We fly parcels to hill villages and islands where the road or boat takes hours. We need a battery-powered delivery drone with a fixed wing that takes off and lands vertically, for our own fleet.

1. Load: 8 kg in our 36-litre insulated box, which counts as part of the load. The box is 301 mm wide, 434 mm long and 339 mm high. Each long side has a groove 5 mm high and 11.5 mm deep, its upper face 20 mm below the box's top. A 1.5 mm latch plate stands on the rear end, 62 to 132 mm left of centre seen from behind, its top 1.5 mm below the box's, except for a tab 24 mm wide at its inner end that rises 10.5 mm above the box. The lid is in the front end and must stay shut in flight.
2. Range: 30 km with that load at about 70 km/h, landing with a fifth of the charge left.
3. Take-off mass: no more than 25 kg with the load.
4. Size: it must stand in a 2.5 m square, under 1 m high. For a van, it must split into units no wider than 1.1 m, with hand tools and no separate wiring work.
5. After losing any one motor, battery or flight computer, it must still land under control.
6. If control is lost altogether, it must slow its own fall without the main batteries. On the ground, one switch must cut the motors' power.
7. It works in rain and in wind up to 12 m/s.
8. One person changes batteries and box without tools.
9. It lands on hard, level ground at up to 0.5 m/s, day after day.
10. We need 100 a year, at a middle price; safety and mass come before cost. The maker is a light-metal and plastics workshop. It cannot lay up fibre laminates, and this volume will not pay for steel moulds.

---

**What has to be lifted**

The 25 kg limit leaves 17 kg for the aircraft with its batteries. Without laminates I doubt that I can reach it, so I size the structure for 27.5 kg, or 270 N. For gusts and failures I want about twice that in thrust.

The rotors come first, because the 2.5 m square limits them. Four single rotors would fit, but with one dead the aircraft cannot stay level. Eight rotors of 737 mm side by side would fit as a three-by-three square with an empty middle (3 × 737 = 2,211 mm). Two of them would then blow on the wing and two on the body and tail. I choose four coaxial pairs at the corners, 1,400 mm apart across and 1,430 mm along. The lower rotors work in the wash of the upper ones, which I accept. Over the blades the aircraft is about 2.13 m wide and 2.17 m long.

Each pair gives 150 N at full speed, so 600 N in all, 2.2 times the weight. In hover a pair carries 67 N. Its ideal power is 540 W; at a figure of merit of 0.75 that is 360 W a motor, or about 1.43 N m at 2,400 rpm. The motor is rated at 2 N m and peaks at 3.2.

**How the wing gets its airspeed**

A separate cruise propeller would let the lifting rotors stop, but the wing must then carry all 270 N. At 20 m/s and a lift coefficient of 0.8 that takes 1.38 m², a chord of 0.55 m at the full 2.5 m span, and a ninth drive. Tilting the rotors needs four pivots, each carrying 150 N, and one jammed pivot could cost control.

Instead, nothing tilts but the whole aircraft. It pitches nose-down to cruise, and the wing is set 16° nose-up so that it then meets the air at a small angle. A span of 1,776 mm and a chord of 345 mm give 0.61 m², which lifts about 120 N at 20 m/s. The rotors hold the other 150 N.

Two 12-cell packs of 17 Ah give 34 Ah. Less a fifth in reserve, and less 2.5 Ah for climb and landing at 76 A, 25 minutes of cruise may draw 59 A. Holding 150 N takes about 76 × (150/270)^1.5 = 31 A, which leaves 28 A for drag. That is plausible, but only flight will show it.

For yaw, every motor leans 5° toward the body. Moving 10 N from the lower to the upper rotor of one pair gives 0.85 N m from the propellers' drag torque. The lean adds 2 × 10 N × sin 5° × 0.715 m = 1.25 N m in the same sense.

**Booms, wing and the joint for the van**

Each boom is a 30 × 1 mm tube of 7075 aluminium, clamped under the wing. At the front pylon clamp, 150 N × 0.719 m = 108 N m on 639 mm³ gives 169 MPa. The 14 mm holes for the leads go through the flanks, on the neutral axis, and leave about the same stress. Yield is near 500 MPa.

The wing parts 367 mm from the middle, so each outer panel comes off with its boom and motors. A 25 × 1 mm joiner of 7075 without holes carries the bending: 300 N × 0.333 m on 435 mm³ is 230 MPa. The spar sees most at the cradle: 300 N × 0.583 m on 466 mm³, or 375 MPa. A smaller rear joiner shares the twist with it through 1 mm root webs. A strap with two screws only stops the panel sliding off, and a blind-mate plug joins the wiring.

The skin is 0.3 mm 6061 sheet, wrapped round the nose and bonded to the ribs. One boom end pulling alone twists the panel with 107 N m. Over some 10,000 mm² of enclosed section that is 18 MPa of shear. The sheet's stability is the concern, so ribs stand no more than 71 mm apart between joint and boom. The flat underside still buckles near 10 MPa, so the thrust limit below must rule out that load.

**A body hung from two rails**

Two 20 mm square longerons run from the battery bay to behind the cargo bay. The wing bolts to them through four 1.5 mm cradle plates. Packs hang ahead and the box behind, under the wing. The box slides in from the rear by its own grooves, onto the folded lips of a sheet roof. A spring plunger drops 7.5 mm behind its latch plate. The rear door, 4.5 mm ahead of the box, keeps the lid in.

The skids are bent 16 × 1 mm tubes. A leg carries 67 N at rest, and I size for 200 N. They do not spring, which saves mass but passes on every hard landing.

**Processes at 100 a year**

The shells are 1 mm ABS, vacuum-formed in two halves that narrow away from the seam so they leave their moulds. Small curved pieces (hatch, pod, ribs with bosses) are printed in nylon and need no tools. Frames and plates are laser-cut; brackets, sockets and longerons are sawn and drilled in jigs. I turn the motor's base and bell round a bought stator and magnet ring. Two 6801 bearings carry the shaft. Its head and circlip hold the bell when thrust pulls it off the base. In the motors that hang upside down thrust pushes the other way, and the bell bears on the nearer bearing.

**Power, signals and water**

Both packs feed one distribution board, with a fuse and a switching transistor for each of eight controllers. Two flight boards have separate supplies and separate data lines to every controller. The leads leave the rear wall with a drip loop, run through the wing, drop down the pylons and go inside the booms. Grommets cover the cut edges in the rear wall and the booms' flanks, and edge trim those in the wing's underside. A latching switch on top of the nose grounds all eight transistor gates without a processor. The parachute has its own cell and fall sensor, and grounds the same gates before it fires.

**Building and servicing it**

Frames, longerons, tray and roof go together first. Then come the lower shell, the skids from below and the upper shell. Boards enter through the rear opening, which a screwed door closes. The wing centre drops into its cradle, the panels slide on, and the booms and pod follow. In service, the hatch opens by hand and one captive thumb screw frees both packs.

**Check against the brief**

1. Load and box: fit met, with the 301 mm box in 304 mm between the rails' walls. The full 8 kg is missed within 25 kg (see 3). At full thrust, 175 N bends the 1 mm lips at about 16 MPa, against some 190 MPa at yield. The door stops the lid after 4.5 of its 10 mm, but it is only 1 mm ABS. Whether it holds against a load that slides forward, and gives less than the other 5.5 mm, is to be worked out and tested; if not, it needs a stiffener.
2. Range: to be tested.
3. Take-off mass: missed. Batteries 6.2, motors, propellers and controllers 4.1, wing 2.4, booms 1.8, body 2.7, skids 0.5, pod and parachute 1.1 and electronics 0.6 kg make 19.4 kg without wiring. Some 30 m of 2.5 mm² power lead adds 0.7 kg in copper alone, so it is over 28 kg loaded, and the sums for 270 N must be repeated once the wiring is weighed. Held to 25 kg, it carries under 5 kg. Without laminates I see no way to save over 3 kg, so I ask the buyer: will under 5 kg a flight do, or may it take off at over 28 kg?
4. Size: met, at 2.17 m long and 0.81 m high. The centre unit is 0.97 m wide over its joiners. Each outer unit is about 0.53 m wide with the blades turned along the boom.
5. Single failures: one pack can give 170 A against 76 A in hover, and its last fifth lasts 2.7 minutes, so the loss of a battery is met. Either flight board can command all eight controllers alone; the changeover is to be tested. With one motor dead, its partner must give 67 N of its 75 N at about 2.9 N m, above its rating. That allows a prompt landing only. How long the winding stands twice its rated heat is to be worked out and tested; if too short, the motor must grow.
6. Emergency descent: the parachute is rated for 30 kg; its deployment is to be tested, and its opening pull on the main spar worked out first. Stop switch: met. On the rear wall it would be reached only between rotors 663 mm apart. On top of the nose it lies about 410 mm behind the front of the blades' circles, so someone standing ahead of them puts only a forearm and hand between the rotors.
7. Rain and wind: gasket, hooded vents and drains are in place; both to be tested.
8. Changes without tools: met, with packs and box in either order. The hardest case is a loaded box half drawn with the packs out. The aircraft's 13.2 kg without wiring then lie about 36 mm ahead of the rotors' middle and the box's 8 kg 327 mm behind it. Together they balance (8 × 327 − 13.2 × 36) / 21.2 = 101 mm behind it. Skids with their heels 120 mm further forward would touch the ground only to 98 mm, which leaves no margin. These touch it to 200 mm.
9. Landing: I estimate that the skids stand 0.7 m/s; to be tested. Their fatigue life under daily landings isn't shown, and has to be worked out before release.
10. Processes: met, with no steel moulds and no fibre laminates to lay up. Volume: the working hours for two a week are still to be added up. Price: not costed; that too is due before release.

One more weak spot is the skin, which may wrinkle between ribs in manoeuvres harder than normal flight. It keeps the booms from twisting, so the flight boards limit the thrust difference along a boom to what a test panel bears smooth. Pitching gets slower; whether it is still quick enough in gusts and with a motor dead is to be tested.

Open, and not yet in the model that follows:
- thrust limit: holds up release until a test panel gives its value;
- take-off mass: holds up release for 8 kg until the buyer answers.

design.py (build123d, millimetres) builds the pieces and their assembly, and ends with product, the parts list, where each made piece names the folder of its shop programs. Its other words: bodies: what moves as one, the first standing still; joins: how the copies of a body hold; joints: a tree, each at 0 in the pose drawn; after: joints that move first; stops: copies that meet at the end of a range; cables: drawn only; order: each copy with the way it comes from, and how far; show: about six seconds of the product at work; comes_out: pulls right out; carries: the load of its use; yearly: how many are made in a year; spec: the ratings, loads, sizes and flows of such a product; drives: what moves each axis; tools: tool points with their payload; balances: it walks, flies, swims or balances. Part 1 of 4:

FILE: design.py
"""Cargo drone with a lifting wing and four coaxial rotor pairs, for 8 kg and 36 litres of load."""
import functools
import math

from build123d import *


# ---- Screws: clearance hole, and head diameter, head height and key of a socket cap screw
CLEAR = {3: 3.4, 4: 4.5, 5: 5.5, 6: 6.6}
CAP_HEAD = {3: (5.5, 3, 2.5), 4: (7, 4, 3), 5: (8.5, 5, 4), 6: (10, 6, 5)}
LOCK_NUT = {3: (5.5, 2.4, 4), 4: (7, 3.2, 5), 6: (10, 5.2, 7)}  # across flats, hexagon, height
PITCH = {3: 0.5, 4: 0.7, 5: 0.8, 6: 1}
PILOT = 2.3  # for 2.9 tapping screws in nylon
BOND = 0.15  # glue line
CLINCH_HOLE, WASHER_T = 4.2, 1  # M3 clinch nut; M4 and M5 washers
RIVET_D, RIVET_HOLE, RIVET_HEAD, RIVET_BULB = 3.2, 3.3, 6.7, 4.6  # blind rivet
INSERT_D, INSERT_L = 4.6, 5.7  # M3 insert for nylon
DRAIN = 6  # at the lowest points of body and pod

# ---- Booms and rotor stacks
BOOM_X, BOOM_Z, STACK_Y = 700, 440, 715
BOOM_D, BOOM_WALL, BOOM_PIN_HOLE = 30, 1, 3.3
BOOM_CABLE_YS, BOOM_CABLE_HOLE, GROMMET_WALL = (37, 67), 14, 1.5  # the leads enter through both flanks, on the neutral axis
BUSH_L, BUSH_RIM = 4, 1.5
CANT = 5  # each rotor leans toward the body, for yaw
CLAMP_W, CLAMP_H, CLAMP_T, CLAMP_BORE, CLAMP_SLIT = 48, 62, 8, 30.03, 3
CLAMP_EAR, CLAMP_EAR_Z, CLAMP_PINCH_Z, CLAMP_PINCH_SEAT, CLAMP_PINCH_THREAD = 12, 27, -19, 8, 10
CLAMP_NOTCH_TOP, CLAMP_NOTCH_FOOT, CLAMP_WAIST, CLAMP_CORNER, CLAMP_BAND = 12, 7, 5.5, 3.5, 2.5
CLAMP_Y = 26  # to each side of a motor's axis
SADDLE_L, SADDLE_TOP, SADDLE_FOOT, SADDLE_DECK, SADDLE_WALL, SADDLE_R, SADDLE_PLAY, SADDLE_VENT = 64, 38, 22.5, 3, 2, 0.8, 0.1, 24
BOOM_L = 2 * STACK_Y + SADDLE_L
ESC_L, ESC_W, ESC_H, ESC_FIN = 78, 38, 13, 4

# ---- Motor, from the face of its saddle
MOTOR_D, MOTOR_PCD = 95, 36  # base: four M4 on a 36 circle
BEARING_BORE, BEARING_D, BEARING_W, BEARING_ZS = 12, 21, 5, (3, 15)  # 6801
BASE_FOOT_D, BASE_D, BASE_FLOOR, BASE_BARREL_D, BASE_H, BASE_SHOULDER_D, BASE_RIM_WALL = 48, 60, 6, 26, 20, 19, 1.5
BASE_DRAIN, BASE_DRAIN_PCD, BELL_DRAIN, BELL_DRAIN_PCD, BELL_DRAINS = 9, 37, 8, 80, 12  # air and rain pass through saddle, base and bell
BEARING_SEAT, JOURNAL_D, SPACER_D, SPACER_BORE = 21.03, 12.01, 14.5, 12.1  # the outer rings slide in on retaining compound; journal m5
SPACER_L = BEARING_ZS[1] - BEARING_ZS[0] - BEARING_W
STATOR_BORE, STATOR_D, STATOR_Z, STATOR_H, STATOR_SLOTS, COIL_HEAD = 56, 88, 8, 10, 36, 2.5
RING_BORE, RING_Z, RING_TOP, MAGNETS, AIR_GAP = 92.6, 5.5, 24, 42, 0.4
BELL_BORE, BELL_LAND_D, BELL_HUB_D, BELL_Z, BELL_POCKET_D, BELL_POCKET_TOP = 11.98, 14.6, 30, 22, 89, 25.2
BELL_SPIGOT_D = RING_BORE - 0.06
BELL_CROWN = [(MOTOR_D / 2, 24.8), (44, 26.5), (18, 27.2)]  # radius, height
PROP_SEAT_D, PROP_SEAT_Z, PROP_PCD, PROP_PILOT = 32, 29, 23, 14  # propeller seat: four M3 on a 23 circle
SHAFT_END, SHAFT_HEAD, SHAFT_BORE, SHAFT_RELIEF = 0.5, 4, 9, 1.5
GROOVE_D, GROOVE_W, CIRCLIP_T = 11.5, 1.1, 1  # DIN 471 12 x 1
HUB_D, HUB_H, HUB_PLATE_T, HUB_PLATE_BORE = 40, 7, 2, 12
BLADE_ROWS = [  # radius, chord, pitch angle, thickness
    (12, 31, 0, 5.6), (24, 34, 2, 5.8), (40, 39, 9, 5.8), (60, 53, 19, 5.8), (85, 69, 22.5, 5.6), (115, 74, 20, 5.2), (165, 66, 14.5, 4.5),
    (220, 54, 11, 3.7), (280, 42, 8.5, 2.9), (330, 31, 7, 2.2), (356, 22, 6.5, 1.6), (368, 9, 6, 0.9)]
ROTORS = {  # name: side, end, deck, spin seen from above (1 is anticlockwise), blade angle
    "front left upper": (-1, -1, 1, -1, 151), "front left lower": (-1, -1, -1, 1, 151),
    "rear left upper": (-1, 1, 1, 1, 75), "rear left lower": (-1, 1, -1, -1, 144),
    "front right upper": (1, -1, 1, 1, 66), "front right lower": (1, -1, -1, -1, 88),
    "rear right upper": (1, 1, 1, -1, 119), "rear right lower": (1, 1, -1, 1, 128)}

# ---- Wing: y runs aft along its flat underside from the leading edge, z stands square on that
INCIDENCE = 16
WING = Pos(0, -104, 561) * Rot(-INCIDENCE, 0, 0)
CHORD, SKIN = 345, 0.3  # the skin is stressed: with the ribs it is the wing's torsion box
WING_ARCS = [(12, 144, 2), (100, 32, 2), (560, 17.3, 119)]  # round the nose and aft over the top: radius, angle, flat that follows
WING_CREST = 43.25
CENTRE_HALF, PANEL_GAP, TIP_X = 367, 1, 846
PANEL_X = CENTRE_HALF + PANEL_GAP
TIP_ROWS = [(0, 1, 1), (12, 0.94, 0.88), (23, 0.76, 0.66), (32, 0.5, 0.42), (39, 0.22, 0.18), (42, 0.07, 0.06)]  # x, share of chord and thickness
TIP_POINT, TIP_SPIGOT = (70, 24), 10
MAIN_SPAR, MAIN_SPAR_D, REAR_SPAR, REAR_SPAR_D, SPAR_WALL = (100, 21.6), 27, (232, 13.7), 12, 0.9
SPAR_END = BOOM_X + 8
MAIN_JOINER_D, MAIN_JOINER_WALL, MAIN_JOINER_L, REAR_JOINER_D, REAR_JOINER_WALL, REAR_JOINER_L = 25, 1, 220, 10, 1, 120
JOINT_X, NOSE_L, NOSE_TAPER, NOSE_SPIGOT = CENTRE_HALF + PANEL_GAP / 2, 8, 2.5, 5  # the joiners' noses
STRAP_PITCH, STRAP_W, STRAP_T = 15, 8, 1
HARD_RIB_T, HARD_RIB_SPAN, HARD_RIB_TAP, HARD_RIB_WINDOW, HARD_RIB_BAND = 8, (82, 253), 14, (133, 221), 5.2
LUG_YS, LUG_HOLE, LUG_DROP = (126, 246), 10.5, WASHER_T - SKIN - BOND  # each lug bears on its rib through a washer, not on the skin
RIB_T, RIB_END, RIB_BAND, RIB_WINDOWS = 2, 300, 4.2, ((16, 80), (120, 222), (243, 280))
CENTRE_RIB_XS, PANEL_RIB_XS = (76, 178, 240, 300), (434, 632)
ROOT_RIB_W, ROOT_RIB_WALL, ROOT_RIB_WINDOWS, WEB_T, WEB_SPAN = 10, 1.5, ((16, 50), (118, 222)), 1, (80, 244)
WING_PLUG_AT, WING_PLUG_SIZE, WING_PLUG_DEPTH, WING_PLUG_NOSE = (169, 20), (66, 13), 12, 7
HARNESS_X, HARNESS_YS, PYLON_HARNESS_X = 50, (158, 180), BOOM_X - 14  # where the harness enters and leaves the wing
HARNESS_Z, HARNESS_HOLE = 21, 15
BRIDLE_X, BRIDLE_HALF, BRIDLE_HOLE = 14, 16, 8  # the parachute's bridle runs round the main spar
SLOT_Y, SLOT_L, SLOT_R, CENTRE_SLOT_W, PYLON_SLOT_W = 173, 50, 6, 28, 14
TRIM_H, TRIM_BACK, TRIM_LEG = 2.2, 1, 2.5  # U-section edge trim, where leads pass the skin
POD_LEAD, POD_LEAD_HOLE = (31, 70), 14
SKIN_LEAD_HOLE = POD_LEAD_HOLE + 2 * TRIM_BACK  # the leads bear on the pod's floor above and on a trim below
STUB_X, STUB_Y, STUB_RISE, STUB_D, STUB_H, STUB_SCREW_X = 317, 75, 10, 28, 61, 17.5
GUIDE_XS, GUIDE_SCREW_YS, GUIDE_T, GUIDE_RIM, GUIDE_BOSS = (493, 564), (138, 162), 1.2, 7, 7

# ---- Pylons and wing cradle
PLATE_T, LUG_H, PYLON_LUG_W, PYLON_LUG_TAP = 1.5, 10, 12, 11
PYLON_YS, PYLON_FOOT, PYLON_CLAMP_YS = (-52, 176), -6, (4, 100)
FAIRING_NOSE, FAIRING_WALL, FAIRING_SCREW_Y, FAIRING_SCREW_ZS = 22, 1.5, -44, (34, 76)
ROOT_LUG_L, ROOT_LUG_H, ROOT_LUG_PITCH, WING_BOLT_HOLE = 26, 15, 12, 6.2
CRADLE_BOLT_YS = (108, 206)

# ---- Body: from the middle of its rear face, level with the seam between the two shells
BODY = Pos(0, -112, 330)
HULL_WALL = 1
SEAM = 0.3  # the body is formed in two halves, with a glue line between them
HULL_ROWS = [  # y, half width, height, depth, taper of the upper and the lower half
    (-654, 28, 7, 6, 0.25, 0.25), (-650, 44, 19, 15, 0.28, 0.28), (-636, 61, 42, 32, 0.3, 0.3), (-608, 84, 72, 54, 0.3, 0.3),
    (-560, 114, 110, 82, 0.29, 0.26), (-498, 144, 151, 112, 0.26, 0.2), (-420, 173, 194, 143, 0.22, 0.15), (-340, 194, 227, 167, 0.18, 0.11),
    (-258, 206, 250, 180, 0.15, 0.11), (-175, 210, 261, 182, 0.14, 0.11), (-88, 207, 263, 182, 0.14, 0.11), (0, 200, 260, 180, 0.14, 0.11)]
HULL_FULLNESS = {1: 3.7, -1: 5.2}
LINING = HULL_WALL + 0.2  # what is bonded inside a shell lies this deep
HATCH_Y, HATCH_W, HATCH_L, HATCH_CORNER, HATCH_GAP, HATCH_T, HATCH_LAND = -227, 228, 178, 12, 1, 1.8, 5
HINGE_Y, HINGE_Z = HATCH_Y + HATCH_L / 2 - HATCH_GAP, 269
NOTCH_Y, NOTCH_R, NOTCH_W, NOTCH_WELL, FINGER_HOLD, HINGE_LAND = -258, 14, 16, 10, 2, 8  # a finger well at the right of the hatch
HINGE_D, HINGE_HALF, KNUCKLE_W, HINGE_PIN, HINGE_PIN_L, HATCH_SWING = 8, 50, 12, 3, 24, 125
MAGNET_X, MAGNET_Y, MAGNET_Z, MAGNET_D, MAGNET_T = 60, -303, 227, 10, 3
NOSE_PANEL, BELLY_PANEL, PANEL_LAP = (-425, 65, 62), (-438, 66, 58), 9  # y, half width, half length
COMPASS_Z, RADAR_Z, SENSOR_SIZE, SENSOR_SCREW_X = 168, -112, (40, 36, 14), 25
CAMERA_Y, CAMERA_Z, CAMERA_HOLE, LENS_D, LENS_L = -308, -166, 25, 20, 22
SHELL_DRAIN_YS = (-277, -190, -40)  # one in each bay between the frames
CLEAT_SCREWS, CLEAT_Y, CLEAT_Z, CLEAT_L, CLEAT_H = ((-290, -20), (-338, -28), (-286, -60)), -310, -40, 76, 60
MAIN_FRAME_Y, MID_FRAME_Y, MAIN_FRAME_T, FRAME_T, FRAME_TOP, FRAME_BAND, WALL_T, NOSE_FRAME_T = -270, -145, 2, 1, 198, 13, 1, 3
BRACKET, BRACKET_L, BRACKET_T, BRACKET_HOLE_AT = 20, 16, 1, 12  # angles that tie the frames to the longerons
SEAM_STRIP_H, SEAM_STRIP_T, SEAM_STRIP_DEPTH, SEAM_STRIP_FLAT = 12, 1, LINING + 0.1, 2
SEAM_STRIP, SEAM_STRIP_ARCS = Pos(202.7, MAIN_FRAME_Y + 0.3, 0) * Rot(0, 0, 84), ((970, 12.6), (600, -4.5))  # its front end; radius and angle along the flank
VENT_PLACES, VENT_SLOT, VENT_PITCH, VENT_SLOTS = [(x, z) for x in (-167, 167) for z in (-60, 36)], (20, 4), 9, 5  # beside the cargo box
HOOD_SIZE, HOOD_WALL = (25, 50, 9), 1
DOOR_TOP, DOOR_SCREWS = 86, ((60, -172), (178, -110), (192, -10), (188, 74))
GROMMET_Z, GROMMET_HOLE, GROMMET_BORE = 155, 30, 24
SWITCH_Y, SWITCH_D, SWITCH_GRIP = -560, 16, 0.92  # on top of the nose, in reach from ahead of the blades
LONGERON_X, LONGERON_Z, LONGERON, LONGERON_WALL, LONGERON_YS = 117, 120, 20, 1, (-280, 456)
CROSS_TUBE, CROSS_TUBE_L, LEG_HOLE, PLUG_L, SLEEVE_D, SLEEVE_HOLE = 25, 350, 16.3, 32, 7, 7.2
CROSS_TUBE_Z = LONGERON_Z + (LONGERON + CROSS_TUBE) / 2

# ---- Skids
LEG_D, LEG_WALL, LEG_BEND, LEG_LEAN = 16, 1, 48, 11
LEG_FOOT, LEG_HEEL, LEG_KNEE = (254, -259, -322), (238, 347, -322), (222, 387, -195)  # it stands even with the packs out and a loaded box half drawn
LEG_TOPS = (78, 160)  # front and rear end
SOCKET, SOCKET_L, SOCKET_Z, SOCKET_PITCH, SOCKET_BORE = 22, 44, 54, 24, 16.1
NUT_PLATE = (12, 36, 5)
LEG_SLOT_Z, LEG_SLOT_L, LEG_SLOT_W = -47, 76, 19

# ---- Battery bay and cargo bay
SHEET_T, SHEET_R = 1, 1.5
PACK_SIZE, PACK_X, PACK_Y, PACK_Z, PACK_SOCKET_H = (100, 136, 160), 54.5, -224, 35, 22
TRAY_LIP_W, TRAY_LIP_H, TRAY_FLANGE_X, TRAY_FLANGE_L, TRAY_BOLT_YS = 204, 22, 126, 80, (-250, -198)
TRAY_W, TRAY_L = 2 * LONGERON_X - LONGERON - 1.4, PACK_SIZE[1] + 3
POST_D, POST_L, POST_TAP, BAR_SIZE = 8, PACK_SIZE[2] - 2, 12, (130, 22, 3)  # short of the packs, so that the bar always clamps them
LANYARD_X, LANYARD_HOLE, LANYARD_EYE = 58, 3, (20, FRAME_TOP - 5)
ROOF_W, ROOF_YS, ROOF_DROP, ROOF_LIP, ROOF_STOP_W, ROOF_BOLT_YS = 306, (6, 404), 23, 13, 60, (24, 160, LEG_KNEE[1])
ROOF_Z, ROOF_STOP_H, ROOF_WINDOW_R = LONGERON_Z - LONGERON / 2, 20, 24
LEDGE_END, LEDGE_DROP, LIP_TAPER = 446, 4, (8, 24)  # the rails run on behind the roof, as a ledge to set the box on
BOX_W, BOX_L, BOX_WALL, BOX_FLOOR, BOX_TOP, BOX_Y = 301, 434, 9, -231, 104, 4.5
RIM_NOSE, RIM_NOSE_L, BOX_DRAFT, LID_T = 7, 36, 0.4, 10
LATCH_Y, LATCH_D, LATCH_PITCH, LATCH_PIN, LATCH_THREAD, LATCH_TRAVEL = 444, 12, 1.5, 6, 22, 9
LATCH_HOLE, LATCH_BLOCK, LATCH_BLOCK_L = 12.5, 11 / 16 * 25.4, 24  # inch bar
STRIKER_XS, STRIKER_ZS, STRIKER_T, STRIKER_PULL, STRIKER_KEY = (62, 132), (68, 106.5), 1.5, (20, 14), (24, 12)  # pull: out and down; key: width and height

# ---- Avionics on the rear face of the middle frame, seen from behind
RAIL_W, RAIL_H, RAIL_T, RAIL_L, RAIL_EDGE = 15, 10, 1, 380, 5  # the holes lie so far from a rail's free edge and from its ends
RACK = BODY * Plane((0, MID_FRAME_Y + RAIL_T, 0), x_dir=(-1, 0, 0), z_dir=(0, 1, 0)).location
STANDOFF, SPACER_STUD, SPACER_TAP, DAMPER_TAP, BOARD_CORNER = 8, 6, 6, 4.5, 3
POWER_BOARD, POWER_BOARD_Z, POWER_HOLES = (190, 100, 2), 18, (88, 86)  # holes: pitch across and up
OUTLETS, INLETS = [(x, 21) for x in (-67, -49, -31, -13, 13, 31, 49, 67)], [(-64, -18), (64, -18)]
OUTLET_PITCH, INLET_PITCH, OUTLET_PIN, INLET_PIN, OUTLET_H, INLET_H = 7.2, 16, 4.5, 8.4, 24, 40  # XT60 and QS8
PACK_PORTS, LOGIC_PORTS = [(-72, -42), (72, -42)], [(-42, -43), (42, -43)]  # XT30 for 44 V; four-pin JST GH for 5 V
STOP_PORTS, KILL_PORT = [(-11, -43), (11, -43)], (0, -33)  # three-pin JST GH for each pole of the switch; two-pin for the parachute
FLIGHT_BOARD, FLIGHT_X, FLIGHT_Z, FLIGHT_HOLES = (64, 52, 1.6), 40, -85, (56, 44)
CARRIER_X, CARRIER_T, CARRIER_H, CARRIER_BAR = 80, 1.6, 8.5, 8
FLIGHT_PORTS = [(x, y) for y in (20, -20) for x in (-16.5, -5.5, 5.5, 16.5)]
MODULE_X, COMPUTER_SIZE, RADIO_SIZE = 128, (70, 36, 30), (56, 36, 18)

# ---- Parachute pod and tail, in the wing's frame
POD_Z, POD_TOP, POD_WALL, POD_FACET, POD_JOINTS, POD_LAP = 88, 133, 1.1, (92, -78), (-58, 285), 6
POD_ROWS = [  # y, half width, height, depth
    (-126, 44, 8, 5), (-120, 50, 22, 15), (-102, 59, 43, 37), (-72, 67, 56, 55), (-30, 72, 59, 61), (40, 72, 59, 62), (150, 72, 59, 64),
    (260, 70, 58, 63), (350, 56, 44, 46), (440, 39, 30, 30), (535, 27, 21, 19), (625, 16, 13, 11)]
POD_BOSS_ZS, POD_COLLAR, POD_SPIGOT_WALL, STRINGER_W, STRINGER_T = (47, 34), 4, 2, 12, 2.6
CHUTE_Y, CHUTE_SIZE, CHUTE_FLANGE, CHUTE_SCREWS = 145, (84, 246, 75), (90, 268, 2.5), (44, 257)
BEACON_Y, BEACON_SIZE, BEACON_SCREW_X = -25, (70, 48, 14), 39.5
PUCK_AT, PUCK_D, PUCK_H = (-73, -20, 90), 40, 14
STRUT_AT, STRUT_RISE, STRUT_L, STRUT_PLUG, PROBE_D, PROBE_L, PROBE_SEAT = (73.5, -100, 665), 17, 47, 10, 6, 64, -4
LEAD_HOLE, POD_DRAIN_Y = 5, 620
FIN_ROWS = [  # z, leading edge, chord, thickness
    (96, 385, 215, 44), (190, 420, 196, 46), (280, 460, 170, 45), (350, 503, 132, 35), (398, 546, 82, 20), (422, 580, 36, 7)]
FIN_FOOT, FIN_STUB, FIN_SCREW = 124, 20, (23.2, 466, 134)

UP, DOWN = (Align.CENTER, Align.CENTER, Align.MIN), (Align.CENTER, Align.CENTER, Align.MAX)
UPRIGHT, SIDEWAYS, FLIP = Plane.XZ.location, Plane.YZ.location, Rot(180, 0, 0)
SIDES = (-1, 1)


def at(origin, axis=(0, 0, 1)):
    """A place whose z points along the axis."""
    return Plane(Vector(origin), z_dir=Vector(axis)).location


def bolt_circle(diameter, start=45):
    return [(diameter / 2 * math.cos(math.radians(start + 90 * k)), diameter / 2 * math.sin(math.radians(start + 90 * k))) for k in range(4)]


def corners(across, up):
    return [(i * across / 2, k * up / 2) for k in SIDES for i in SIDES]


def tube(diameter, wall, length):
    """Tube along z, about its middle."""
    with BuildPart() as part:
        Cylinder(diameter / 2, length)
        Cylinder(diameter / 2 - wall, length, mode=Mode.SUBTRACT)
    return part.part


def other_hand(piece):
    with BuildPart() as part:
        add(piece)
        mirror(about=Plane.YZ, mode=Mode.REPLACE)
    return part.part


# ======== Motor and propeller
def make_motor_base():
    with BuildPart() as base:
        with BuildSketch(Plane.XZ):
            with BuildLine():
                low, high = BEARING_ZS[0] + BEARING_W, BEARING_ZS[1]
                seat, shoulder, barrel, rim = BEARING_SEAT / 2, BASE_SHOULDER_D / 2, BASE_BARREL_D / 2, STATOR_BORE / 2 - BASE_RIM_WALL
                Polyline((seat + 0.3, 0), (BASE_FOOT_D / 2, 0), (BASE_D / 2, BASE_FLOOR), (BASE_D / 2, STATOR_Z), (STATOR_BORE / 2, STATOR_Z),
                         (STATOR_BORE / 2, STATOR_Z + STATOR_H - 0.4), (STATOR_BORE / 2 - 0.4, STATOR_Z + STATOR_H), (rim, STATOR_Z + STATOR_H),
                         (rim, BASE_FLOOR), (barrel, BASE_FLOOR), (barrel, BASE_H), (seat + 0.3, BASE_H), (seat, BASE_H - 0.3), (seat, high),
                         (shoulder, high), (shoulder, low), (seat, low), (seat, 0.3), close=True)
            make_face()
        revolve(axis=Axis.Z)
        with Locations(*bolt_circle(MOTOR_PCD)):
            Cylinder(2, BASE_FLOOR, align=UP, mode=Mode.SUBTRACT)  # M4
        with Locations(*bolt_circle(BASE_DRAIN_PCD, 0)):
            Cylinder(BASE_DRAIN / 2, BASE_FLOOR, align=UP, mode=Mode.SUBTRACT)
    return base.part


def make_motor_bell():
    with BuildPart() as bell:
        with BuildSketch(Plane.XZ):
            with BuildLine():
                bore, spigot = BELL_BORE / 2, BELL_SPIGOT_D / 2
                Polyline((bore, BASE_H), (BELL_LAND_D / 2, BASE_H), (BELL_LAND_D / 2, BELL_Z), (BELL_HUB_D / 2, BELL_Z), (BELL_HUB_D / 2, BELL_POCKET_TOP),
                         (BELL_POCKET_D / 2, BELL_POCKET_TOP), (BELL_POCKET_D / 2, BASE_H), (spigot - 0.3, BASE_H), (spigot, BASE_H + 0.3), (spigot, RING_TOP),
                         (MOTOR_D / 2, RING_TOP), *BELL_CROWN, (PROP_SEAT_D / 2, PROP_SEAT_Z), (bore + 0.3, PROP_SEAT_Z), (bore, PROP_SEAT_Z - 0.3), close=True)
            make_face()
        revolve(axis=Axis.Z)
        with Locations(*bolt_circle(PROP_PCD)):
            Cylinder(1.5, PROP_SEAT_Z, align=UP, mode=Mode.SUBTRACT)  # M3
        with PolarLocations(BELL_DRAIN_PCD / 2, BELL_DRAINS):
            Cylinder(BELL_DRAIN / 2, PROP_SEAT_Z, align=UP, mode=Mode.SUBTRACT)
    return bell.part


def make_motor_shaft():
    """Its head holds the bell down and is the propeller's pilot."""
    with BuildPart() as shaft:
        with BuildSketch(Plane.XZ):
            with BuildLine():
                r, groove, head, top, seat = JOURNAL_D / 2, GROOVE_D / 2, PROP_PILOT / 2, PROP_SEAT_Z + SHAFT_HEAD, BEARING_ZS[0] - CIRCLIP_T
                Polyline((SHAFT_BORE / 2, SHAFT_END), (r - 0.3, SHAFT_END), (r, SHAFT_END + 0.3), (r, seat), (groove, seat), (groove, seat + GROOVE_W),
                         (r, seat + GROOVE_W), (r, PROP_SEAT_Z - SHAFT_RELIEF), (groove, PROP_SEAT_Z - SHAFT_RELIEF), (groove, PROP_SEAT_Z),
                         (head, PROP_SEAT_Z), (head, top - 0.5), (head - 0.5, top), (SHAFT_BORE / 2, top), close=True)
            make_face()
        revolve(axis=Axis.Z)
    return shaft.part


def make_stator():
    with BuildPart() as stator:
        with BuildSketch(Plane.XY.offset(STATOR_Z)):
            Circle(STATOR_D / 2)
            with PolarLocations(STATOR_D / 2, STATOR_SLOTS, 180 / STATOR_SLOTS):
                Rectangle(24, 1.6, mode=Mode.SUBTRACT)
            Circle(STATOR_BORE / 2 + 0.02, mode=Mode.SUBTRACT)
        extrude(amount=STATOR_H)
        with BuildSketch(Plane.XY.offset(STATOR_Z - COIL_HEAD)):  # one coil on each tooth
            with PolarLocations(STATOR_D / 2 - 6.5, STATOR_SLOTS):
                Rectangle(9, 3.9)
        extrude(amount=STATOR_H + 2 * COIL_HEAD)
    return stator.part


def make_magnet_ring():
    with BuildPart() as ring:
        with BuildSketch(Plane.XY.offset(STATOR_Z - 1)):
            with PolarLocations(STATOR_D / 2 + AIR_GAP + 1.1, MAGNETS):
                Rectangle(2.2, 5.4)
        extrude(amount=STATOR_H + 2)
        with BuildSketch(Plane.XY.offset(RING_Z)):
            Circle(MOTOR_D / 2)
            Circle(RING_BORE / 2, mode=Mode.SUBTRACT)
        extrude(amount=RING_TOP - RING_Z)
    return ring.part


def make_bearing_inner():
    with BuildPart() as ring:
        Cylinder(7.45, BEARING_W, align=UP)
        Cylinder(BEARING_BORE / 2, BEARING_W, align=UP, mode=Mode.SUBTRACT)
    return ring.part


def make_bearing_outer():
    with BuildPart() as ring:
        Cylinder(BEARING_D / 2, BEARING_W, align=UP)
        Cylinder(7.5, BEARING_W, align=UP, mode=Mode.SUBTRACT)
        with Locations((0, 0, 0), (0, 0, BEARING_W)):
            Cylinder(BEARING_D / 2 - 1.2, 0.6, mode=Mode.SUBTRACT)  # the seals lie below the faces
    return ring.part


def make_bearing_spacer():
    """Between the inner rings, so that no pressing force passes the balls."""
    return tube(SPACER_D, (SPACER_D - SPACER_BORE) / 2, SPACER_L)


def make_circlip():
    with BuildPart() as ring:
        with BuildSketch():
            with Locations((0, 0.36)):
                Circle(GROOVE_D / 2 + 1.44)
            with Locations((-3.35, -6.2), (3.35, -6.2)):
                Rectangle(3.4, 5.6)
            Circle(GROOVE_D / 2 + 3.3, mode=Mode.INTERSECT)
            Circle(GROOVE_D / 2, mode=Mode.SUBTRACT)
            Rectangle(3.3, 12, align=(Align.CENTER, Align.MAX), mode=Mode.SUBTRACT)
            with Locations((-3.35, -6.5), (3.35, -6.5)):
                Circle(0.85, mode=Mode.SUBTRACT)
        extrude(amount=CIRCLIP_T)
    return ring.part


def foil_points(camber=0.0, edge=0.0, steps=7):
    """Upper and lower side of an aerofoil of chord 1 and thickness 1, from the trailing edge round the nose and back."""
    points = []
    for k in range(-steps, steps + 1):
        s = 1 - math.cos(math.pi * k / steps / 2)
        half = 5 * (0.2969 * math.sqrt(s) - 0.126 * s - 0.3516 * s**2 + 0.2843 * s**3 - 0.1036 * s**4) + edge * s / 2
        points.append((s, math.copysign(half, -k) + 4 * camber * s * (1 - s)))
    return points


def closed_spline(points):
    return Wire([Edge.make_spline(points, parameters=list(range(len(points)))), Edge.make_line(points[-1], points[0])])


@functools.cache
def make_propeller_ccw():
    """About the middle of its hub; it lifts along +z."""
    sections = []
    for radius, chord, angle, thick in BLADE_ROWS:
        root = min(1, max(0, (radius - HUB_D / 2) / HUB_D))  # camber and sweep grow out of the hub
        flat = [Vector(radius, (0.5 - 0.12 * root - s) * chord, h * thick) for s, h in foil_points(0.45 * root, 0.5 - 0.35 * root)]
        sections.append(closed_spline([p.rotate(Axis.X, angle) for p in flat]))
    blade = Solid.make_loft(sections)
    with BuildPart() as propeller:
        Cylinder(HUB_D / 2, HUB_H)
        with PolarLocations(0, 2):
            add(blade)
        Cylinder(PROP_PILOT / 2 + 0.05, 2 * HUB_H, mode=Mode.SUBTRACT)
        with Locations(*bolt_circle(PROP_PCD)):
            Cylinder(1.6, 2 * HUB_H, mode=Mode.SUBTRACT)
    return propeller.part


def make_propeller_cw():
    return other_hand(make_propeller_ccw())


def make_hub_plate():
    with BuildPart() as plate:
        with BuildSketch():
            Circle(PROP_SEAT_D / 2)
            Circle(HUB_PLATE_BORE / 2, mode=Mode.SUBTRACT)
            with Locations(*bolt_circle(PROP_PCD)):
                Circle(CLEAR[3] / 2, mode=Mode.SUBTRACT)
        extrude(amount=HUB_PLATE_T)
    return plate.part


# ======== Booms, mounts and pylons
BOOM_CLAMP_YS = [end * STACK_Y + way * end * CLAMP_Y for end in SIDES for way in SIDES]
MOTOR_SEAT = Pos(0, 0, SADDLE_TOP) * Rot(0, CANT, 0)


def make_boom():
    with BuildPart() as boom:
        add(tube(BOOM_D, BOOM_WALL, BOOM_L), rotation=(90, 0, 0))
        with Locations(*[at((0, y, 0), (1, 0, 0)) for y in (*BOOM_CLAMP_YS, *PYLON_CLAMP_YS)]):
            Cylinder(BOOM_PIN_HOLE / 2, 2 * BOOM_D, mode=Mode.SUBTRACT)  # screws reach in here and pin the clamps
        with Locations(*[at((0, y, 0), (1, 0, 0)) for y in BOOM_CABLE_YS]):
            Cylinder(BOOM_CABLE_HOLE / 2, 2 * BOOM_D, mode=Mode.SUBTRACT)
    return boom.part


def make_boom_grommet():
    """As it sits on the tube; its origin lies on the boom's axis."""
    with BuildPart() as grommet:
        add(tube(BOOM_D + 4, BOOM_WALL + 4, 2 * BOOM_D), rotation=(90, 0, 0))
        Cylinder(BOOM_CABLE_HOLE / 2 + 2.5, BOOM_D, align=UP, mode=Mode.INTERSECT)
        add(tube(BOOM_D, BOOM_WALL, 2 * BOOM_D).rotate(Axis.X, 90) - Solid.make_cylinder(BOOM_CABLE_HOLE / 2, BOOM_D), mode=Mode.SUBTRACT)
        Cylinder(BOOM_CABLE_HOLE / 2 - GROMMET_WALL, BOOM_D, align=UP, mode=Mode.SUBTRACT)
    return grommet.part


def make_boom_bush():
    """Keeps the wires off the cut end of a boom."""
    with BuildPart() as bush:
        Cylinder(BOOM_D / 2, BUSH_RIM, align=UP)
        Cylinder(BOOM_D / 2 - BOOM_WALL - BOND, BUSH_L, align=DOWN)
        chamfer(bush.edges().sort_by(Axis.Z)[0], 0.4)
        Cylinder(BOOM_D / 2 - BOOM_WALL - 1.8, 2 * BUSH_L, mode=Mode.SUBTRACT)
        fillet(bush.edges().group_by(Axis.Z)[-1].sort_by(SortBy.RADIUS)[0], 1.2)
    return bush.part


def clamp_outline():
    with BuildSketch() as outline:
        RectangleRounded(CLAMP_W, CLAMP_H, 1)
        for z, depth in ((CLAMP_H / 2, CLAMP_NOTCH_TOP), (-CLAMP_H / 2, CLAMP_NOTCH_FOOT)):
            with Locations((0, z)):
                RectangleRounded(CLAMP_W - 2 * CLAMP_EAR, 2 * depth, CLAMP_CORNER, mode=Mode.SUBTRACT)
        with Locations(*[(side * CLAMP_W / 2, CLAMP_EAR_Z / 2) for side in SIDES]):
            RectangleRounded(2 * CLAMP_WAIST, CLAMP_EAR_Z - 10, CLAMP_CORNER, mode=Mode.SUBTRACT)
    return outline.sketch


def pylon_clamp_outline():
    """Slit at the top, inside the pylon; under the boom it is only a band."""
    with BuildSketch() as outline:
        with Locations((0, PYLON_FOOT)):
            Rectangle(CLAMP_W, CLAMP_H / 2 - PYLON_FOOT, align=(Align.CENTER, Align.MIN))
        Circle(BOOM_D / 2 + CLAMP_BAND)
        fillet(outline.vertices().group_by(Axis.Y)[0].filter_by(lambda v: abs(v.X) < CLAMP_W / 2 - 1), CLAMP_CORNER)
        with Locations((0, CLAMP_H / 2)):
            RectangleRounded(CLAMP_W - 2 * CLAMP_EAR, 2 * CLAMP_NOTCH_FOOT, CLAMP_CORNER, mode=Mode.SUBTRACT)
    return outline.sketch


def collar(outline, screws, pinch):
    """Slit collar; the boom runs along z, and y is up. Screws and pinch: the heights of its M3 threads."""
    with BuildPart() as clamp:
        extrude(outline, amount=CLAMP_T / 2, both=True)
        Cylinder(CLAMP_BORE / 2, CLAMP_T, mode=Mode.SUBTRACT)
        chamfer(clamp.edges().filter_by(GeomType.CIRCLE).filter_by(lambda e: abs(e.radius - CLAMP_BORE / 2) < 0.01), 0.3)
        with Locations((0, pinch)):
            Box(CLAMP_SLIT, CLAMP_H / 2, CLAMP_T, mode=Mode.SUBTRACT)
        with Locations(*[at((0, z, 0), (1, 0, 0)) for z in screws]):
            Cylinder(1.5, CLAMP_W, mode=Mode.SUBTRACT)  # M3
        with Locations(at((0, pinch, 0), (1, 0, 0))):
            Cylinder(1.5, CLAMP_W, align=DOWN, mode=Mode.SUBTRACT)  # M3
            Cylinder(CLEAR[3] / 2, CLAMP_W, align=UP, mode=Mode.SUBTRACT)
            with Locations((0, 0, -CLAMP_PINCH_THREAD)):
                Cylinder(CLEAR[3] / 2, CLAMP_W, align=DOWN, mode=Mode.SUBTRACT)
        with Locations(at((CLAMP_PINCH_SEAT, pinch, 0), (1, 0, 0))):
            Cylinder(3, CLAMP_W, align=UP, mode=Mode.SUBTRACT)
    return clamp.part


def make_boom_clamp():
    return collar(clamp_outline(), (-CLAMP_EAR_Z, 0, CLAMP_EAR_Z), CLAMP_PINCH_Z)


def make_pylon_clamp():
    return collar(pylon_clamp_outline(), (0, CLAMP_EAR_Z), -CLAMP_PINCH_Z)


def saddle_outline():
    inner, slope = CLAMP_W / 2 + SADDLE_PLAY, math.tan(math.radians(CANT))
    outer, ceiling = inner + SADDLE_WALL, SADDLE_TOP - SADDLE_DECK
    return [(-outer, SADDLE_FOOT), (-inner, SADDLE_FOOT), (-inner, ceiling + inner * slope), (inner, ceiling - inner * slope),
            (inner, SADDLE_FOOT), (outer, SADDLE_FOOT), (outer, SADDLE_TOP - outer * slope), (-outer, SADDLE_TOP + outer * slope)]


def make_motor_saddle():
    """About the boom's axis; its deck leans toward +x."""
    with BuildPart() as saddle:
        with BuildSketch(Plane.XZ) as section:
            Polygon(*saddle_outline(), align=None)
            fillet(section.vertices(), SADDLE_R)
        extrude(amount=SADDLE_L / 2, both=True)
        with Locations(MOTOR_SEAT):
            Cylinder(SADDLE_VENT / 2, 4 * SADDLE_DECK, mode=Mode.SUBTRACT)
            with Locations(*bolt_circle(MOTOR_PCD)):
                Cylinder(CLEAR[4] / 2, 4 * SADDLE_DECK, mode=Mode.SUBTRACT)
            with Locations(*bolt_circle(BASE_DRAIN_PCD, 0)):
                Cylinder(BASE_DRAIN / 2, 4 * SADDLE_DECK, mode=Mode.SUBTRACT)
        with Locations(*[at((0, end * CLAMP_Y, CLAMP_EAR_Z), (1, 0, 0)) for end in SIDES]):
            Cylinder(CLEAR[3] / 2, 2 * CLAMP_W, mode=Mode.SUBTRACT)
    return saddle.part


def make_speed_controller():
    """Potted, with its fins along the boom (y)."""
    with BuildPart() as case:
        Box(ESC_W, ESC_L, ESC_H, align=UP)
        fillet(case.edges().filter_by(Axis.Z), 2)
        with BuildSketch(Plane.XY.offset(ESC_H)):
            with GridLocations(4.5, 0, 9, 1):
                Rectangle(1.6, ESC_L - 6)
            with GridLocations(0, 2 * CLAMP_Y, 1, 2):
                Rectangle(13, 10, mode=Mode.SUBTRACT)
        extrude(amount=ESC_FIN)
        with GridLocations(0, 2 * CLAMP_Y, 1, 2):
            Cylinder(CLEAR[3] / 2, ESC_H, align=UP, mode=Mode.SUBTRACT)
    return case.part


def under_wing(y, drop=0):
    """Height of the wing's underside, less a drop, over the point y of the floor."""
    return WING.position.Z - (y - WING.position.Y) * math.tan(math.radians(INCIDENCE)) - drop


def on_wing(x, y, z):
    return (WING * Pos(x, y, z)).position


def make_pylon_lug():
    with BuildPart() as lug:
        Box(CLAMP_W, PYLON_LUG_W, LUG_H, align=DOWN)
        Cylinder(CLEAR[5] / 2, LUG_H, align=DOWN, mode=Mode.SUBTRACT)
        with Locations(*[at((side * CLAMP_W / 2, 0, -LUG_H / 2), (side, 0, 0)) for side in SIDES]):
            Cylinder(2, PYLON_LUG_TAP, align=DOWN, mode=Mode.SUBTRACT)  # M4
            Cylinder(1.65, PYLON_LUG_TAP + 3, align=DOWN, mode=Mode.SUBTRACT)
    return lug.part


def make_pylon_plate():
    """x runs aft and y up from the boom's axis."""
    front, rear = PYLON_YS
    with BuildPart() as plate:
        with BuildSketch() as flat:
            Polygon((front, PYLON_FOOT), (PYLON_CLAMP_YS[1] + 14, PYLON_FOOT), (rear, 20), (rear, under_wing(rear, BOOM_Z + 0.4)), (front, under_wing(front, BOOM_Z + 0.4)), align=None)
            fillet(flat.vertices(), 3)
            with Locations(*[(y, z) for y in PYLON_CLAMP_YS for z in (0, CLAMP_EAR_Z)], *[(FAIRING_SCREW_Y, z) for z in FAIRING_SCREW_ZS]):
                Circle(CLEAR[3] / 2, mode=Mode.SUBTRACT)
            with Locations(*[(p.Y, p.Z - BOOM_Z) for p in (on_wing(0, y, -LUG_DROP - LUG_H / 2) for y in LUG_YS)]):
                Circle(CLEAR[4] / 2, mode=Mode.SUBTRACT)
        extrude(amount=PLATE_T)
    return plate.part


def make_pylon_fairing():
    """Its origin lies on the boom's axis, at the front edge of the pylon plates."""
    half, inner, tab = CLAMP_W / 2 + PLATE_T, CLAMP_W / 2 - 0.1, 2 * (FAIRING_SCREW_Y - PYLON_YS[0])
    height = under_wing(PYLON_YS[0], BOOM_Z + 0.4)
    with BuildPart() as fairing:
        with BuildSketch():
            with Locations((0, -0.3)):
                Ellipse(half, FAIRING_NOSE)
                Rectangle(2 * half, FAIRING_NOSE, align=(Align.CENTER, Align.MIN), mode=Mode.SUBTRACT)
            with Locations((0, tab / 2 - 1)):
                Rectangle(2 * inner, tab + 2)
            Ellipse(inner - FAIRING_WALL, FAIRING_NOSE - FAIRING_WALL, mode=Mode.SUBTRACT)
            Rectangle(2 * (inner - FAIRING_WALL), 2 * tab, align=(Align.CENTER, Align.MIN), mode=Mode.SUBTRACT)
        extrude(amount=height + FAIRING_NOSE)
        with Locations(*[at((side * inner, tab / 2, z), (side, 0, 0)) for side in SIDES for z in FAIRING_SCREW_ZS]):
            Cylinder(4, 9, align=DOWN)
            Cylinder(PILOT / 2, 9, align=DOWN, mode=Mode.SUBTRACT)
        split(bisect_by=Plane(Pos(0, 0, height) * Rot(-INCIDENCE, 0, 0)), keep=Keep.BOTTOM)
        Cylinder(BOOM_D / 2 + 0.5, 4 * FAIRING_NOSE, rotation=(90, 0, 0), mode=Mode.SUBTRACT)
    return fairing.part


# ======== Wing
def wing_line(inset):
    """From the trailing edge forward along the underside, round the nose and back over the top."""
    with BuildLine() as line:
        last = Line((CHORD, inset), (WING_ARCS[0][0], inset))
        for radius, angle, flat in WING_ARCS:
            arc = JernArc(last @ 1, last % 1, radius - inset, -angle)
            last = Line(arc @ 1, arc @ 1 + (arc % 1) * flat)
    return line.edges()


def aerofoil(inset, start=-10, end=RIB_END):
    """The wing's section, set in from its outer face, between two places on the chord."""
    *edges, last = wing_line(inset)
    tail = last @ 0 + (last % 0) * ((RIB_END - (last @ 0).X) / (last % 0).X)
    with BuildSketch() as outline:
        with BuildLine():
            add(edges[1:])
            Polyline(last @ 0, tail, (RIB_END, inset), edges[0] @ 1)
        make_face()
        with Locations(((start + end) / 2, 0)):
            Rectangle(end - start, 4 * WING_CREST, mode=Mode.INTERSECT)
    return outline.sketch


def wing_block(inset, half=100):
    return extrude(Plane.YZ * aerofoil(inset), amount=half, both=True, mode=Mode.PRIVATE)


def skin(x0, x1, holes_below, slots_below, holes_above):
    """One sheet, wrapped round the nose and glued to itself along the trailing edge. Holes: x, y, diameter; slots: x, width."""
    outer, inner = wing_line(0), wing_line(SKIN)
    with BuildPart() as wrap:
        with BuildSketch(Plane.YZ.offset(x0)):
            with BuildLine():
                add([*outer, *inner])
                Line(outer[0] @ 0, inner[0] @ 0)
                Line(outer[-1] @ 1, inner[-1] @ 1)
            make_face()
        extrude(amount=x1 - x0, dir=(1, 0, 0))
        with BuildSketch():
            for x, y, diameter in holes_below:
                with Locations((x, y)):
                    Circle(diameter / 2)
            for x, width in slots_below:
                with Locations((x, SLOT_Y)):
                    RectangleRounded(width, SLOT_L, SLOT_R)
        extrude(amount=2 * SKIN, both=True, mode=Mode.SUBTRACT)
        for x, y, diameter in holes_above:
            with Locations((x, y, 5)):
                Cylinder(diameter / 2, WING_CREST, align=UP, mode=Mode.SUBTRACT)
    return wrap.part


STRAP_SEAT = wing_line(0)[4]  # the short flat behind the nose
STRAP = Pos(0, (STRAP_SEAT @ 0.5).X, (STRAP_SEAT @ 0.5).Y) * Rot(math.degrees(math.asin((STRAP_SEAT % 0.5).Y)), 0, 0)
ROOT_RIB_XS = [JOINT_X + side * STRAP_PITCH / 2 for side in SIDES]
POD_LEAD_PLACES = [(side * POD_LEAD[0], POD_LEAD[1]) for side in SIDES]
POD_LEAD_HOLES, SKIN_LEAD_HOLES = [[(x, y, diameter) for x, y in POD_LEAD_PLACES] for diameter in (POD_LEAD_HOLE, SKIN_LEAD_HOLE)]
BRIDLE_HOLES = [(BRIDLE_X, MAIN_SPAR[0] + side * BRIDLE_HALF, BRIDLE_HOLE) for side in SIDES]
CENTRE_SKIN = (-CENTRE_HALF, CENTRE_HALF,
               [(side * LONGERON_X, y, LUG_HOLE) for side in SIDES for y in LUG_YS] + SKIN_LEAD_HOLES,
               [(side * HARNESS_X, CENTRE_SLOT_W) for side in SIDES],
               [(0, y, CLEAR[6]) for y in LUG_YS] + [(side * STUB_X, STUB_Y, 10) for side in SIDES] + SKIN_LEAD_HOLES + BRIDLE_HOLES
               + [(side * ROOT_RIB_XS[0], STRAP.position.Y, CLEAR[3]) for side in SIDES])
PANEL_SKIN = (0, TIP_X - PANEL_X,
              [(BOOM_X - PANEL_X, y, LUG_HOLE) for y in LUG_YS] + [(x - PANEL_X, y, CLEAR[3]) for x in GUIDE_XS for y in GUIDE_SCREW_YS],
              [(PYLON_HARNESS_X - PANEL_X, PYLON_SLOT_W)],
              [(ROOT_RIB_XS[1] - PANEL_X, STRAP.position.Y, CLEAR[3])])


def make_centre_skin():
    return skin(*CENTRE_SKIN)


def make_right_skin():
    return skin(*PANEL_SKIN)


def make_left_skin():
    return other_hand(make_right_skin())


def edge_trim(opening):
    """A strip as it sits round an opening, about the middle of the skin; it keeps the leads off the cut edge."""
    with BuildPart() as trim:
        with BuildSketch():
            offset(opening, TRIM_LEG, mode=Mode.ADD)
            offset(opening, -TRIM_BACK, mode=Mode.SUBTRACT)
        extrude(amount=TRIM_H / 2, both=True)
        with BuildSketch():
            offset(opening, 2 * TRIM_LEG, mode=Mode.ADD)
            add(opening, mode=Mode.SUBTRACT)
        extrude(amount=SKIN / 2 + BOND, both=True, mode=Mode.SUBTRACT)
    return trim.part


def make_centre_trim():
    return edge_trim(RectangleRounded(CENTRE_SLOT_W, SLOT_L, SLOT_R))


def make_pylon_trim():
    return edge_trim(RectangleRounded(PYLON_SLOT_W, SLOT_L, SLOT_R))


def make_lead_trim():
    return edge_trim(Circle(SKIN_LEAD_HOLE / 2))


def rib_window(span, band):
    with BuildSketch() as window:
        add(aerofoil(band, *span))
        ends = window.vertices().group_by(Axis.X)
        fillet(ends[0] + ends[-1], 3.5)
    return window.sketch


def rib_outline(span, windows, band):
    with BuildSketch() as outline:
        add(aerofoil(SKIN + BOND, *span))
        for window in windows:
            add(rib_window(window, band), mode=Mode.SUBTRACT)
        for centre, diameter in ((MAIN_SPAR, MAIN_SPAR_D), (REAR_SPAR, REAR_SPAR_D)):
            with Locations(centre):
                Circle(diameter / 2 + BOND, mode=Mode.SUBTRACT)
    return outline.sketch


def make_light_rib():
    with BuildPart() as rib:
        extrude(rib_outline((0, RIB_END), RIB_WINDOWS, RIB_BAND), amount=RIB_T / 2, both=True)
    return rib.part

def make_guide_rib():
    """Carries the harness; the skin's flat underside is screwed to its bosses."""
    with BuildPart() as rib:
        with BuildSketch():
            add(rib_outline((0, RIB_END), [RIB_WINDOWS[0], (HARNESS_YS[1] + 12, RIB_WINDOWS[1][1]), RIB_WINDOWS[2]], RIB_BAND))
            with Locations(*[(y, HARNESS_Z) for y in HARNESS_YS]):
                Circle(HARNESS_HOLE / 2, mode=Mode.SUBTRACT)
        extrude(amount=GUIDE_T / 2, both=True)
        with BuildSketch():  # a rim stiffens it and takes the skin's glue
            add(aerofoil(SKIN + BOND, MAIN_SPAR[0] - MAIN_SPAR_D, RIB_WINDOWS[2][0]))
            add(aerofoil(SKIN + BOND + GUIDE_T), mode=Mode.SUBTRACT)
        extrude(amount=GUIDE_RIM / 2, both=True)
        with Locations(*[at((y, SKIN + BOND, 0), (0, 1, 0)) for y in GUIDE_SCREW_YS]):
            Cylinder(3, GUIDE_BOSS, align=UP)
            Cylinder(PILOT / 2, GUIDE_BOSS, align=UP, mode=Mode.SUBTRACT)
    return rib.part


def hard_rib_outline():
    return rib_outline(HARD_RIB_SPAN, [HARD_RIB_WINDOW], HARD_RIB_BAND)


def make_hard_rib():
    """Ties both spars to a pylon, to the cradle or to the pod."""
    with BuildPart() as rib:
        extrude(hard_rib_outline(), amount=HARD_RIB_T / 2, both=True)
        with Locations(at((LUG_YS[0], 0, 0), (0, 1, 0))):
            Cylinder(2.1, WING_CREST, align=UP, mode=Mode.SUBTRACT)
        with Locations(at((LUG_YS[0], 0, 0), (0, 1, 0)), at((LUG_YS[0], WING_CREST, 0), (0, -1, 0))):
            Cylinder(2.5, HARD_RIB_TAP, align=UP, mode=Mode.SUBTRACT)  # M5 from both edges
        with Locations(at((LUG_YS[1], 0, 0), (0, 1, 0))):
            Cylinder(2.5, WING_CREST, align=UP, mode=Mode.SUBTRACT)  # M5 through
    return rib.part


def make_root_rib():
    """Closes a panel at the wing joint: a wide rim for the skin's glue, and a post for the strap's insert."""
    seat = SIDEWAYS.inverse() * STRAP
    with BuildPart() as rib:
        extrude(rib_outline((0, RIB_END), ROOT_RIB_WINDOWS, SKIN + BOND + ROOT_RIB_WALL), amount=ROOT_RIB_W / 2, both=True)
        with BuildSketch(Plane.XY.offset(ROOT_RIB_WALL / 2), Plane.XY.offset(-ROOT_RIB_W / 2)):
            add(aerofoil(SKIN + BOND + ROOT_RIB_WALL, 0, RIB_END - 14))
            for centre, diameter in ((MAIN_SPAR, MAIN_SPAR_D), (REAR_SPAR, REAR_SPAR_D)):
                with Locations(centre):
                    Circle(diameter / 2 + BOND + ROOT_RIB_WALL, mode=Mode.SUBTRACT)
            with Locations((seat.position.X, seat.position.Y)):
                Rectangle(ROOT_RIB_W, 4 * INSERT_L, mode=Mode.SUBTRACT)
        extrude(amount=(ROOT_RIB_W - ROOT_RIB_WALL) / 2, mode=Mode.SUBTRACT)
        with Locations(seat):
            Cylinder(INSERT_D / 2 + 0.05, INSERT_L + 2, align=DOWN, mode=Mode.SUBTRACT)
    return rib.part


def make_root_web():
    """Bonded on a root rib and round both spars: it passes the skin's twist to the joiners, and holds half of the wing's plug."""
    with BuildPart() as web:
        with BuildSketch():
            add(rib_outline(WEB_SPAN, (), 0))
            with Locations(WING_PLUG_AT):
                RectangleRounded(*[size + 2 * BOND for size in WING_PLUG_SIZE], 3, mode=Mode.SUBTRACT)
        extrude(amount=WEB_T / 2, both=True)
    return web.part


def wing_connector(nose):
    """Its flange lies on a root web and meets that of the other half at z = 0. The plug has a nose, and the socket room for it."""
    width, height = WING_PLUG_SIZE
    flange = STRAP_PITCH / 2 - ROOT_RIB_W / 2 - WEB_T
    with BuildPart() as half:
        with BuildSketch(Plane.XY.offset(-0.1)):
            RectangleRounded(width + 5, height + 5, 4)
        extrude(amount=0.1 - flange)
        with BuildSketch(Plane.XY.offset(-flange)):
            RectangleRounded(width, height, 3)
        extrude(amount=flange - WING_PLUG_DEPTH)
        with BuildSketch(Plane.XY.offset(-flange * nose)):
            RectangleRounded(width - 3 - 0.4 * nose, height - 3 - 0.4 * nose, 2)
        if nose:
            extrude(amount=flange + WING_PLUG_NOSE)
            chamfer(half.edges().group_by(Axis.Z)[-1], 1)
        else:
            extrude(amount=-WING_PLUG_NOSE - 1, mode=Mode.SUBTRACT)
    return half.part


def make_wing_strap():
    """Screwed across the wing joint; it only keeps the panel from sliding off its joiners."""
    with BuildPart() as strap:
        with BuildSketch():
            SlotCenterToCenter(STRAP_PITCH, STRAP_W)
            with GridLocations(STRAP_PITCH, 0, 2, 1):
                Circle(CLEAR[3] / 2, mode=Mode.SUBTRACT)
        extrude(amount=STRAP_T)
    return strap.part


def make_centre_main_spar():
    return tube(MAIN_SPAR_D, SPAR_WALL, 2 * CENTRE_HALF)


def make_centre_rear_spar():
    return tube(REAR_SPAR_D, SPAR_WALL, 2 * CENTRE_HALF)


def make_panel_main_spar():
    return tube(MAIN_SPAR_D, SPAR_WALL, SPAR_END - PANEL_X)


def make_panel_rear_spar():
    return tube(REAR_SPAR_D, SPAR_WALL, SPAR_END - PANEL_X)


def make_main_joiner():
    return tube(MAIN_JOINER_D, MAIN_JOINER_WALL, MAIN_JOINER_L)


def make_rear_joiner():
    return tube(REAR_JOINER_D, REAR_JOINER_WALL, REAR_JOINER_L)


def joiner_nose(diameter, wall):
    """Leads a joiner into the panel's spar."""
    with BuildPart() as nose:
        Cone(diameter / 2 - 0.1, diameter / 2 - NOSE_TAPER, NOSE_L, align=UP)
        Cylinder(diameter / 2 - wall - BOND, NOSE_SPIGOT, align=DOWN)
        chamfer(nose.edges().sort_by(Axis.Z)[0], 0.4)
        Cylinder(diameter / 2 - NOSE_TAPER - 1, 2 * NOSE_L, mode=Mode.SUBTRACT)
    return nose.part


def make_main_nose():
    return joiner_nose(MAIN_JOINER_D, MAIN_JOINER_WALL)


def make_rear_nose():
    return joiner_nose(REAR_JOINER_D, REAR_JOINER_WALL)


def tip_loft(outline, shorter):
    """The section, drawn together toward the tip's point."""
    (y0, z0), sections = TIP_POINT, []
    for x, chord, thick in TIP_ROWS:
        shrink = Matrix([[chord, 0, 0, y0 * (1 - chord)], [0, thick, 0, z0 * (1 - thick)], [0, 0, 1, x * shorter]])
        sections.append(Plane.YZ * outline.transform_geometry(shrink))
    return Solid.make_loft(sections)


@functools.cache
def make_right_tip():
    line = wing_line(0)
    outer = Wire([*line, Edge.make_line(line[-1] @ 1, line[0] @ 0)])
    room = aerofoil(SKIN + BOND + 1, end=RIB_END - 10)
    with BuildPart() as tip:
        add(tip_loft(outer, 1))
        add(tip_loft(room.wire(), 0.92), mode=Mode.SUBTRACT)
        with BuildSketch(Plane.YZ):
            add(aerofoil(SKIN + BOND))
            add(room, mode=Mode.SUBTRACT)
        extrude(amount=TIP_SPIGOT, dir=(-1, 0, 0))
    return tip.part


def make_left_tip():
    return other_hand(make_right_tip())


STUB_FOOT = Pos(on_wing(0, STUB_Y, WING_CREST) + (0, 0, STUB_RISE))
STUB_SCREWS = bolt_circle(2 * STUB_SCREW_X, 0)


def make_stub_base():
    """Levels an aerial on the wing; its origin is the middle of its top."""
    with BuildPart() as base:
        for z, across, along in ((0, 22, 21.5), (-6, 23, 23.5), (-20, 29, 32)):
            with BuildSketch(Plane.XY.offset(z)):
                Ellipse(across, along)
        loft()
        add(STUB_FOOT.inverse() * WING * wing_block(-BOND), mode=Mode.SUBTRACT)
        Cylinder(11, 30, align=DOWN, mode=Mode.SUBTRACT)
        with Locations(*STUB_SCREWS):
            Cylinder(PILOT / 2, 30, align=DOWN, mode=Mode.SUBTRACT)
    return base.part


def make_stub_aerial():
    with BuildPart() as stub:
        Cylinder(STUB_D / 2 + 1, 16, align=UP)
        Cone(STUB_D / 2, STUB_D / 2 - 1, STUB_H, align=UP)
        fillet(stub.edges().sort_by(Axis.Z)[-1], 3)
        Cylinder(STUB_SCREW_X + 3.5, 3, align=UP)
        with Locations(*[(x, y, 3) for x, y in STUB_SCREWS]):
            Cylinder(3.2, STUB_H, align=UP, mode=Mode.SUBTRACT)
            Cylinder(CLEAR[3] / 2, 3, align=DOWN, mode=Mode.SUBTRACT)
    return stub.part


ROOT_PIVOTS = [(y - ROOT_LUG_PITCH, -LUG_DROP - ROOT_LUG_H / 2) for y in LUG_YS]


def make_root_lug():
    with BuildPart() as lug:
        with BuildSketch():
            with Locations((0, -ROOT_LUG_PITCH / 2)):
                Rectangle(LONGERON, ROOT_LUG_L)
            Circle(CLEAR[5] / 2, mode=Mode.SUBTRACT)
        extrude(amount=-ROOT_LUG_H)
        with Locations(at((0, -ROOT_LUG_PITCH, -ROOT_LUG_H / 2), (1, 0, 0))):
            Cylinder(WING_BOLT_HOLE / 2, LONGERON, mode=Mode.SUBTRACT)
    return lug.part


def make_cradle_plate():
    """x runs aft and y up, as in the body."""
    tops = [(p.Y, p.Z) for p in (on_wing(0, *pivot) - BODY.position for pivot in ROOT_PIVOTS)]
    edge = lambda y: under_wing(y + BODY.position.Y, BODY.position.Z + 0.5)
    front, rear, foot = tops[0][0] - 14, tops[1][0] + 16, LONGERON_Z - 8
    with BuildPart() as plate:
        with BuildSketch() as flat:
            Polygon((CRADLE_BOLT_YS[0] - 12, foot), (rear - 16, foot), (rear, edge(rear) - 18), (rear, edge(rear)), (front, edge(front)), align=None)
            Polygon((front + 18, foot + 20), (rear - 34, foot + 20), (rear - 34, edge(rear - 34) - 14), (front + 24, edge(front + 24) - 18), align=None, mode=Mode.SUBTRACT)
            fillet(flat.vertices(), 5)
            with Locations(*tops):
                Circle(CLEAR[6] / 2, mode=Mode.SUBTRACT)
            with Locations(*[(y, LONGERON_Z) for y in CRADLE_BOLT_YS]):
                Circle(CLEAR[4] / 2, mode=Mode.SUBTRACT)
        extrude(amount=PLATE_T)
    return plate.part


# ======== Body shells and what is bonded into them
def arch(half, high, fullness, taper, steps=20):
    """Half a section, from +x over the crown to -x. Fullness 2 is an ellipse, 6 nearly square; taper draws the crown in."""
    points = []
    for k in range(steps + 1):
        c, s = math.cos(k * math.pi / steps), math.sin(k * math.pi / steps)
        reach = (abs(c) ** fullness + abs(s) ** fullness) ** (-1 / fullness)
        points.append((half * reach * c * (1 - taper * (reach * s) ** 2 - 0.02 * reach * s), high * reach * s))
    return points


@functools.cache
def hull(side, inset=0):
    """The upper (1) or lower (-1) half of the body as a solid, set in from its outer face."""
    length, width, height = -HULL_ROWS[0][0], max(row[1] for row in HULL_ROWS), max(row[2 if side > 0 else 3] for row in HULL_ROWS)
    sections = []
    for y, half, up, down, taper_up, taper_down in HULL_ROWS:
        high, taper = (up, taper_up) if side > 0 else (-down, taper_down)
        outline = arch(half * (1 - inset / width), high * (1 - inset / height), HULL_FULLNESS[side], taper)
        sections.append(closed_spline([Vector(x, y * (1 - inset / length), z) for x, z in outline]))
    return Solid.make_loft(sections)


def column(plan, side):
    """All that stands over (1) or under (-1) a plan, clear of the seam."""
    return extrude(Plane.XY.offset(20 * side) * plan, amount=300, dir=(0, 0, side), mode=Mode.PRIVATE)


def layer(plan, side, outer, inner):
    """The patch of the body's surface under a plan, between two depths."""
    with BuildPart() as patch:
        add(column(plan, side))
        add(hull(side, outer), mode=Mode.INTERSECT)
        add(hull(side, inner), mode=Mode.SUBTRACT)
    return patch.part


def above(plan, side, depth):
    """All that lies over a plan and outside a depth."""
    with BuildPart() as room:
        add(column(plan, side))
        add(hull(side, depth), mode=Mode.SUBTRACT)
    return room.part


def posts(places, diameter, side, face, depth):
    """Bosses from the inside of a cover to a level face."""
    with BuildPart() as bosses:
        with Locations(*[at((x, y, face), (0, 0, side)) for x, y in places]):
            Cylinder(diameter / 2, 60, align=UP)
        add(hull(side, depth), mode=Mode.INTERSECT)
    return bosses.part


def hatch_plan(grow=0):
    with BuildSketch() as plan:
        with Locations((0, HATCH_Y)):
            RectangleRounded(HATCH_W + 2 * grow, HATCH_L + 2 * grow, HATCH_CORNER + grow)
    return plan.sketch


def notch_plan(grow=0):
    with BuildSketch() as plan:
        with Locations((HATCH_W / 2 + NOTCH_W - NOTCH_R, NOTCH_Y)):
            Circle(NOTCH_R + grow)
        with Locations((HATCH_W / 2 - FINGER_HOLD - 1 - min(grow, 2), NOTCH_Y)):
            Rectangle(4 * NOTCH_R, 4 * NOTCH_R, align=(Align.MIN, Align.CENTER), mode=Mode.INTERSECT)
    return plan.sketch


def hatch_opening(grow=0):
    with BuildSketch() as plan:
        add([hatch_plan(grow), notch_plan(grow)])
    return plan.sketch
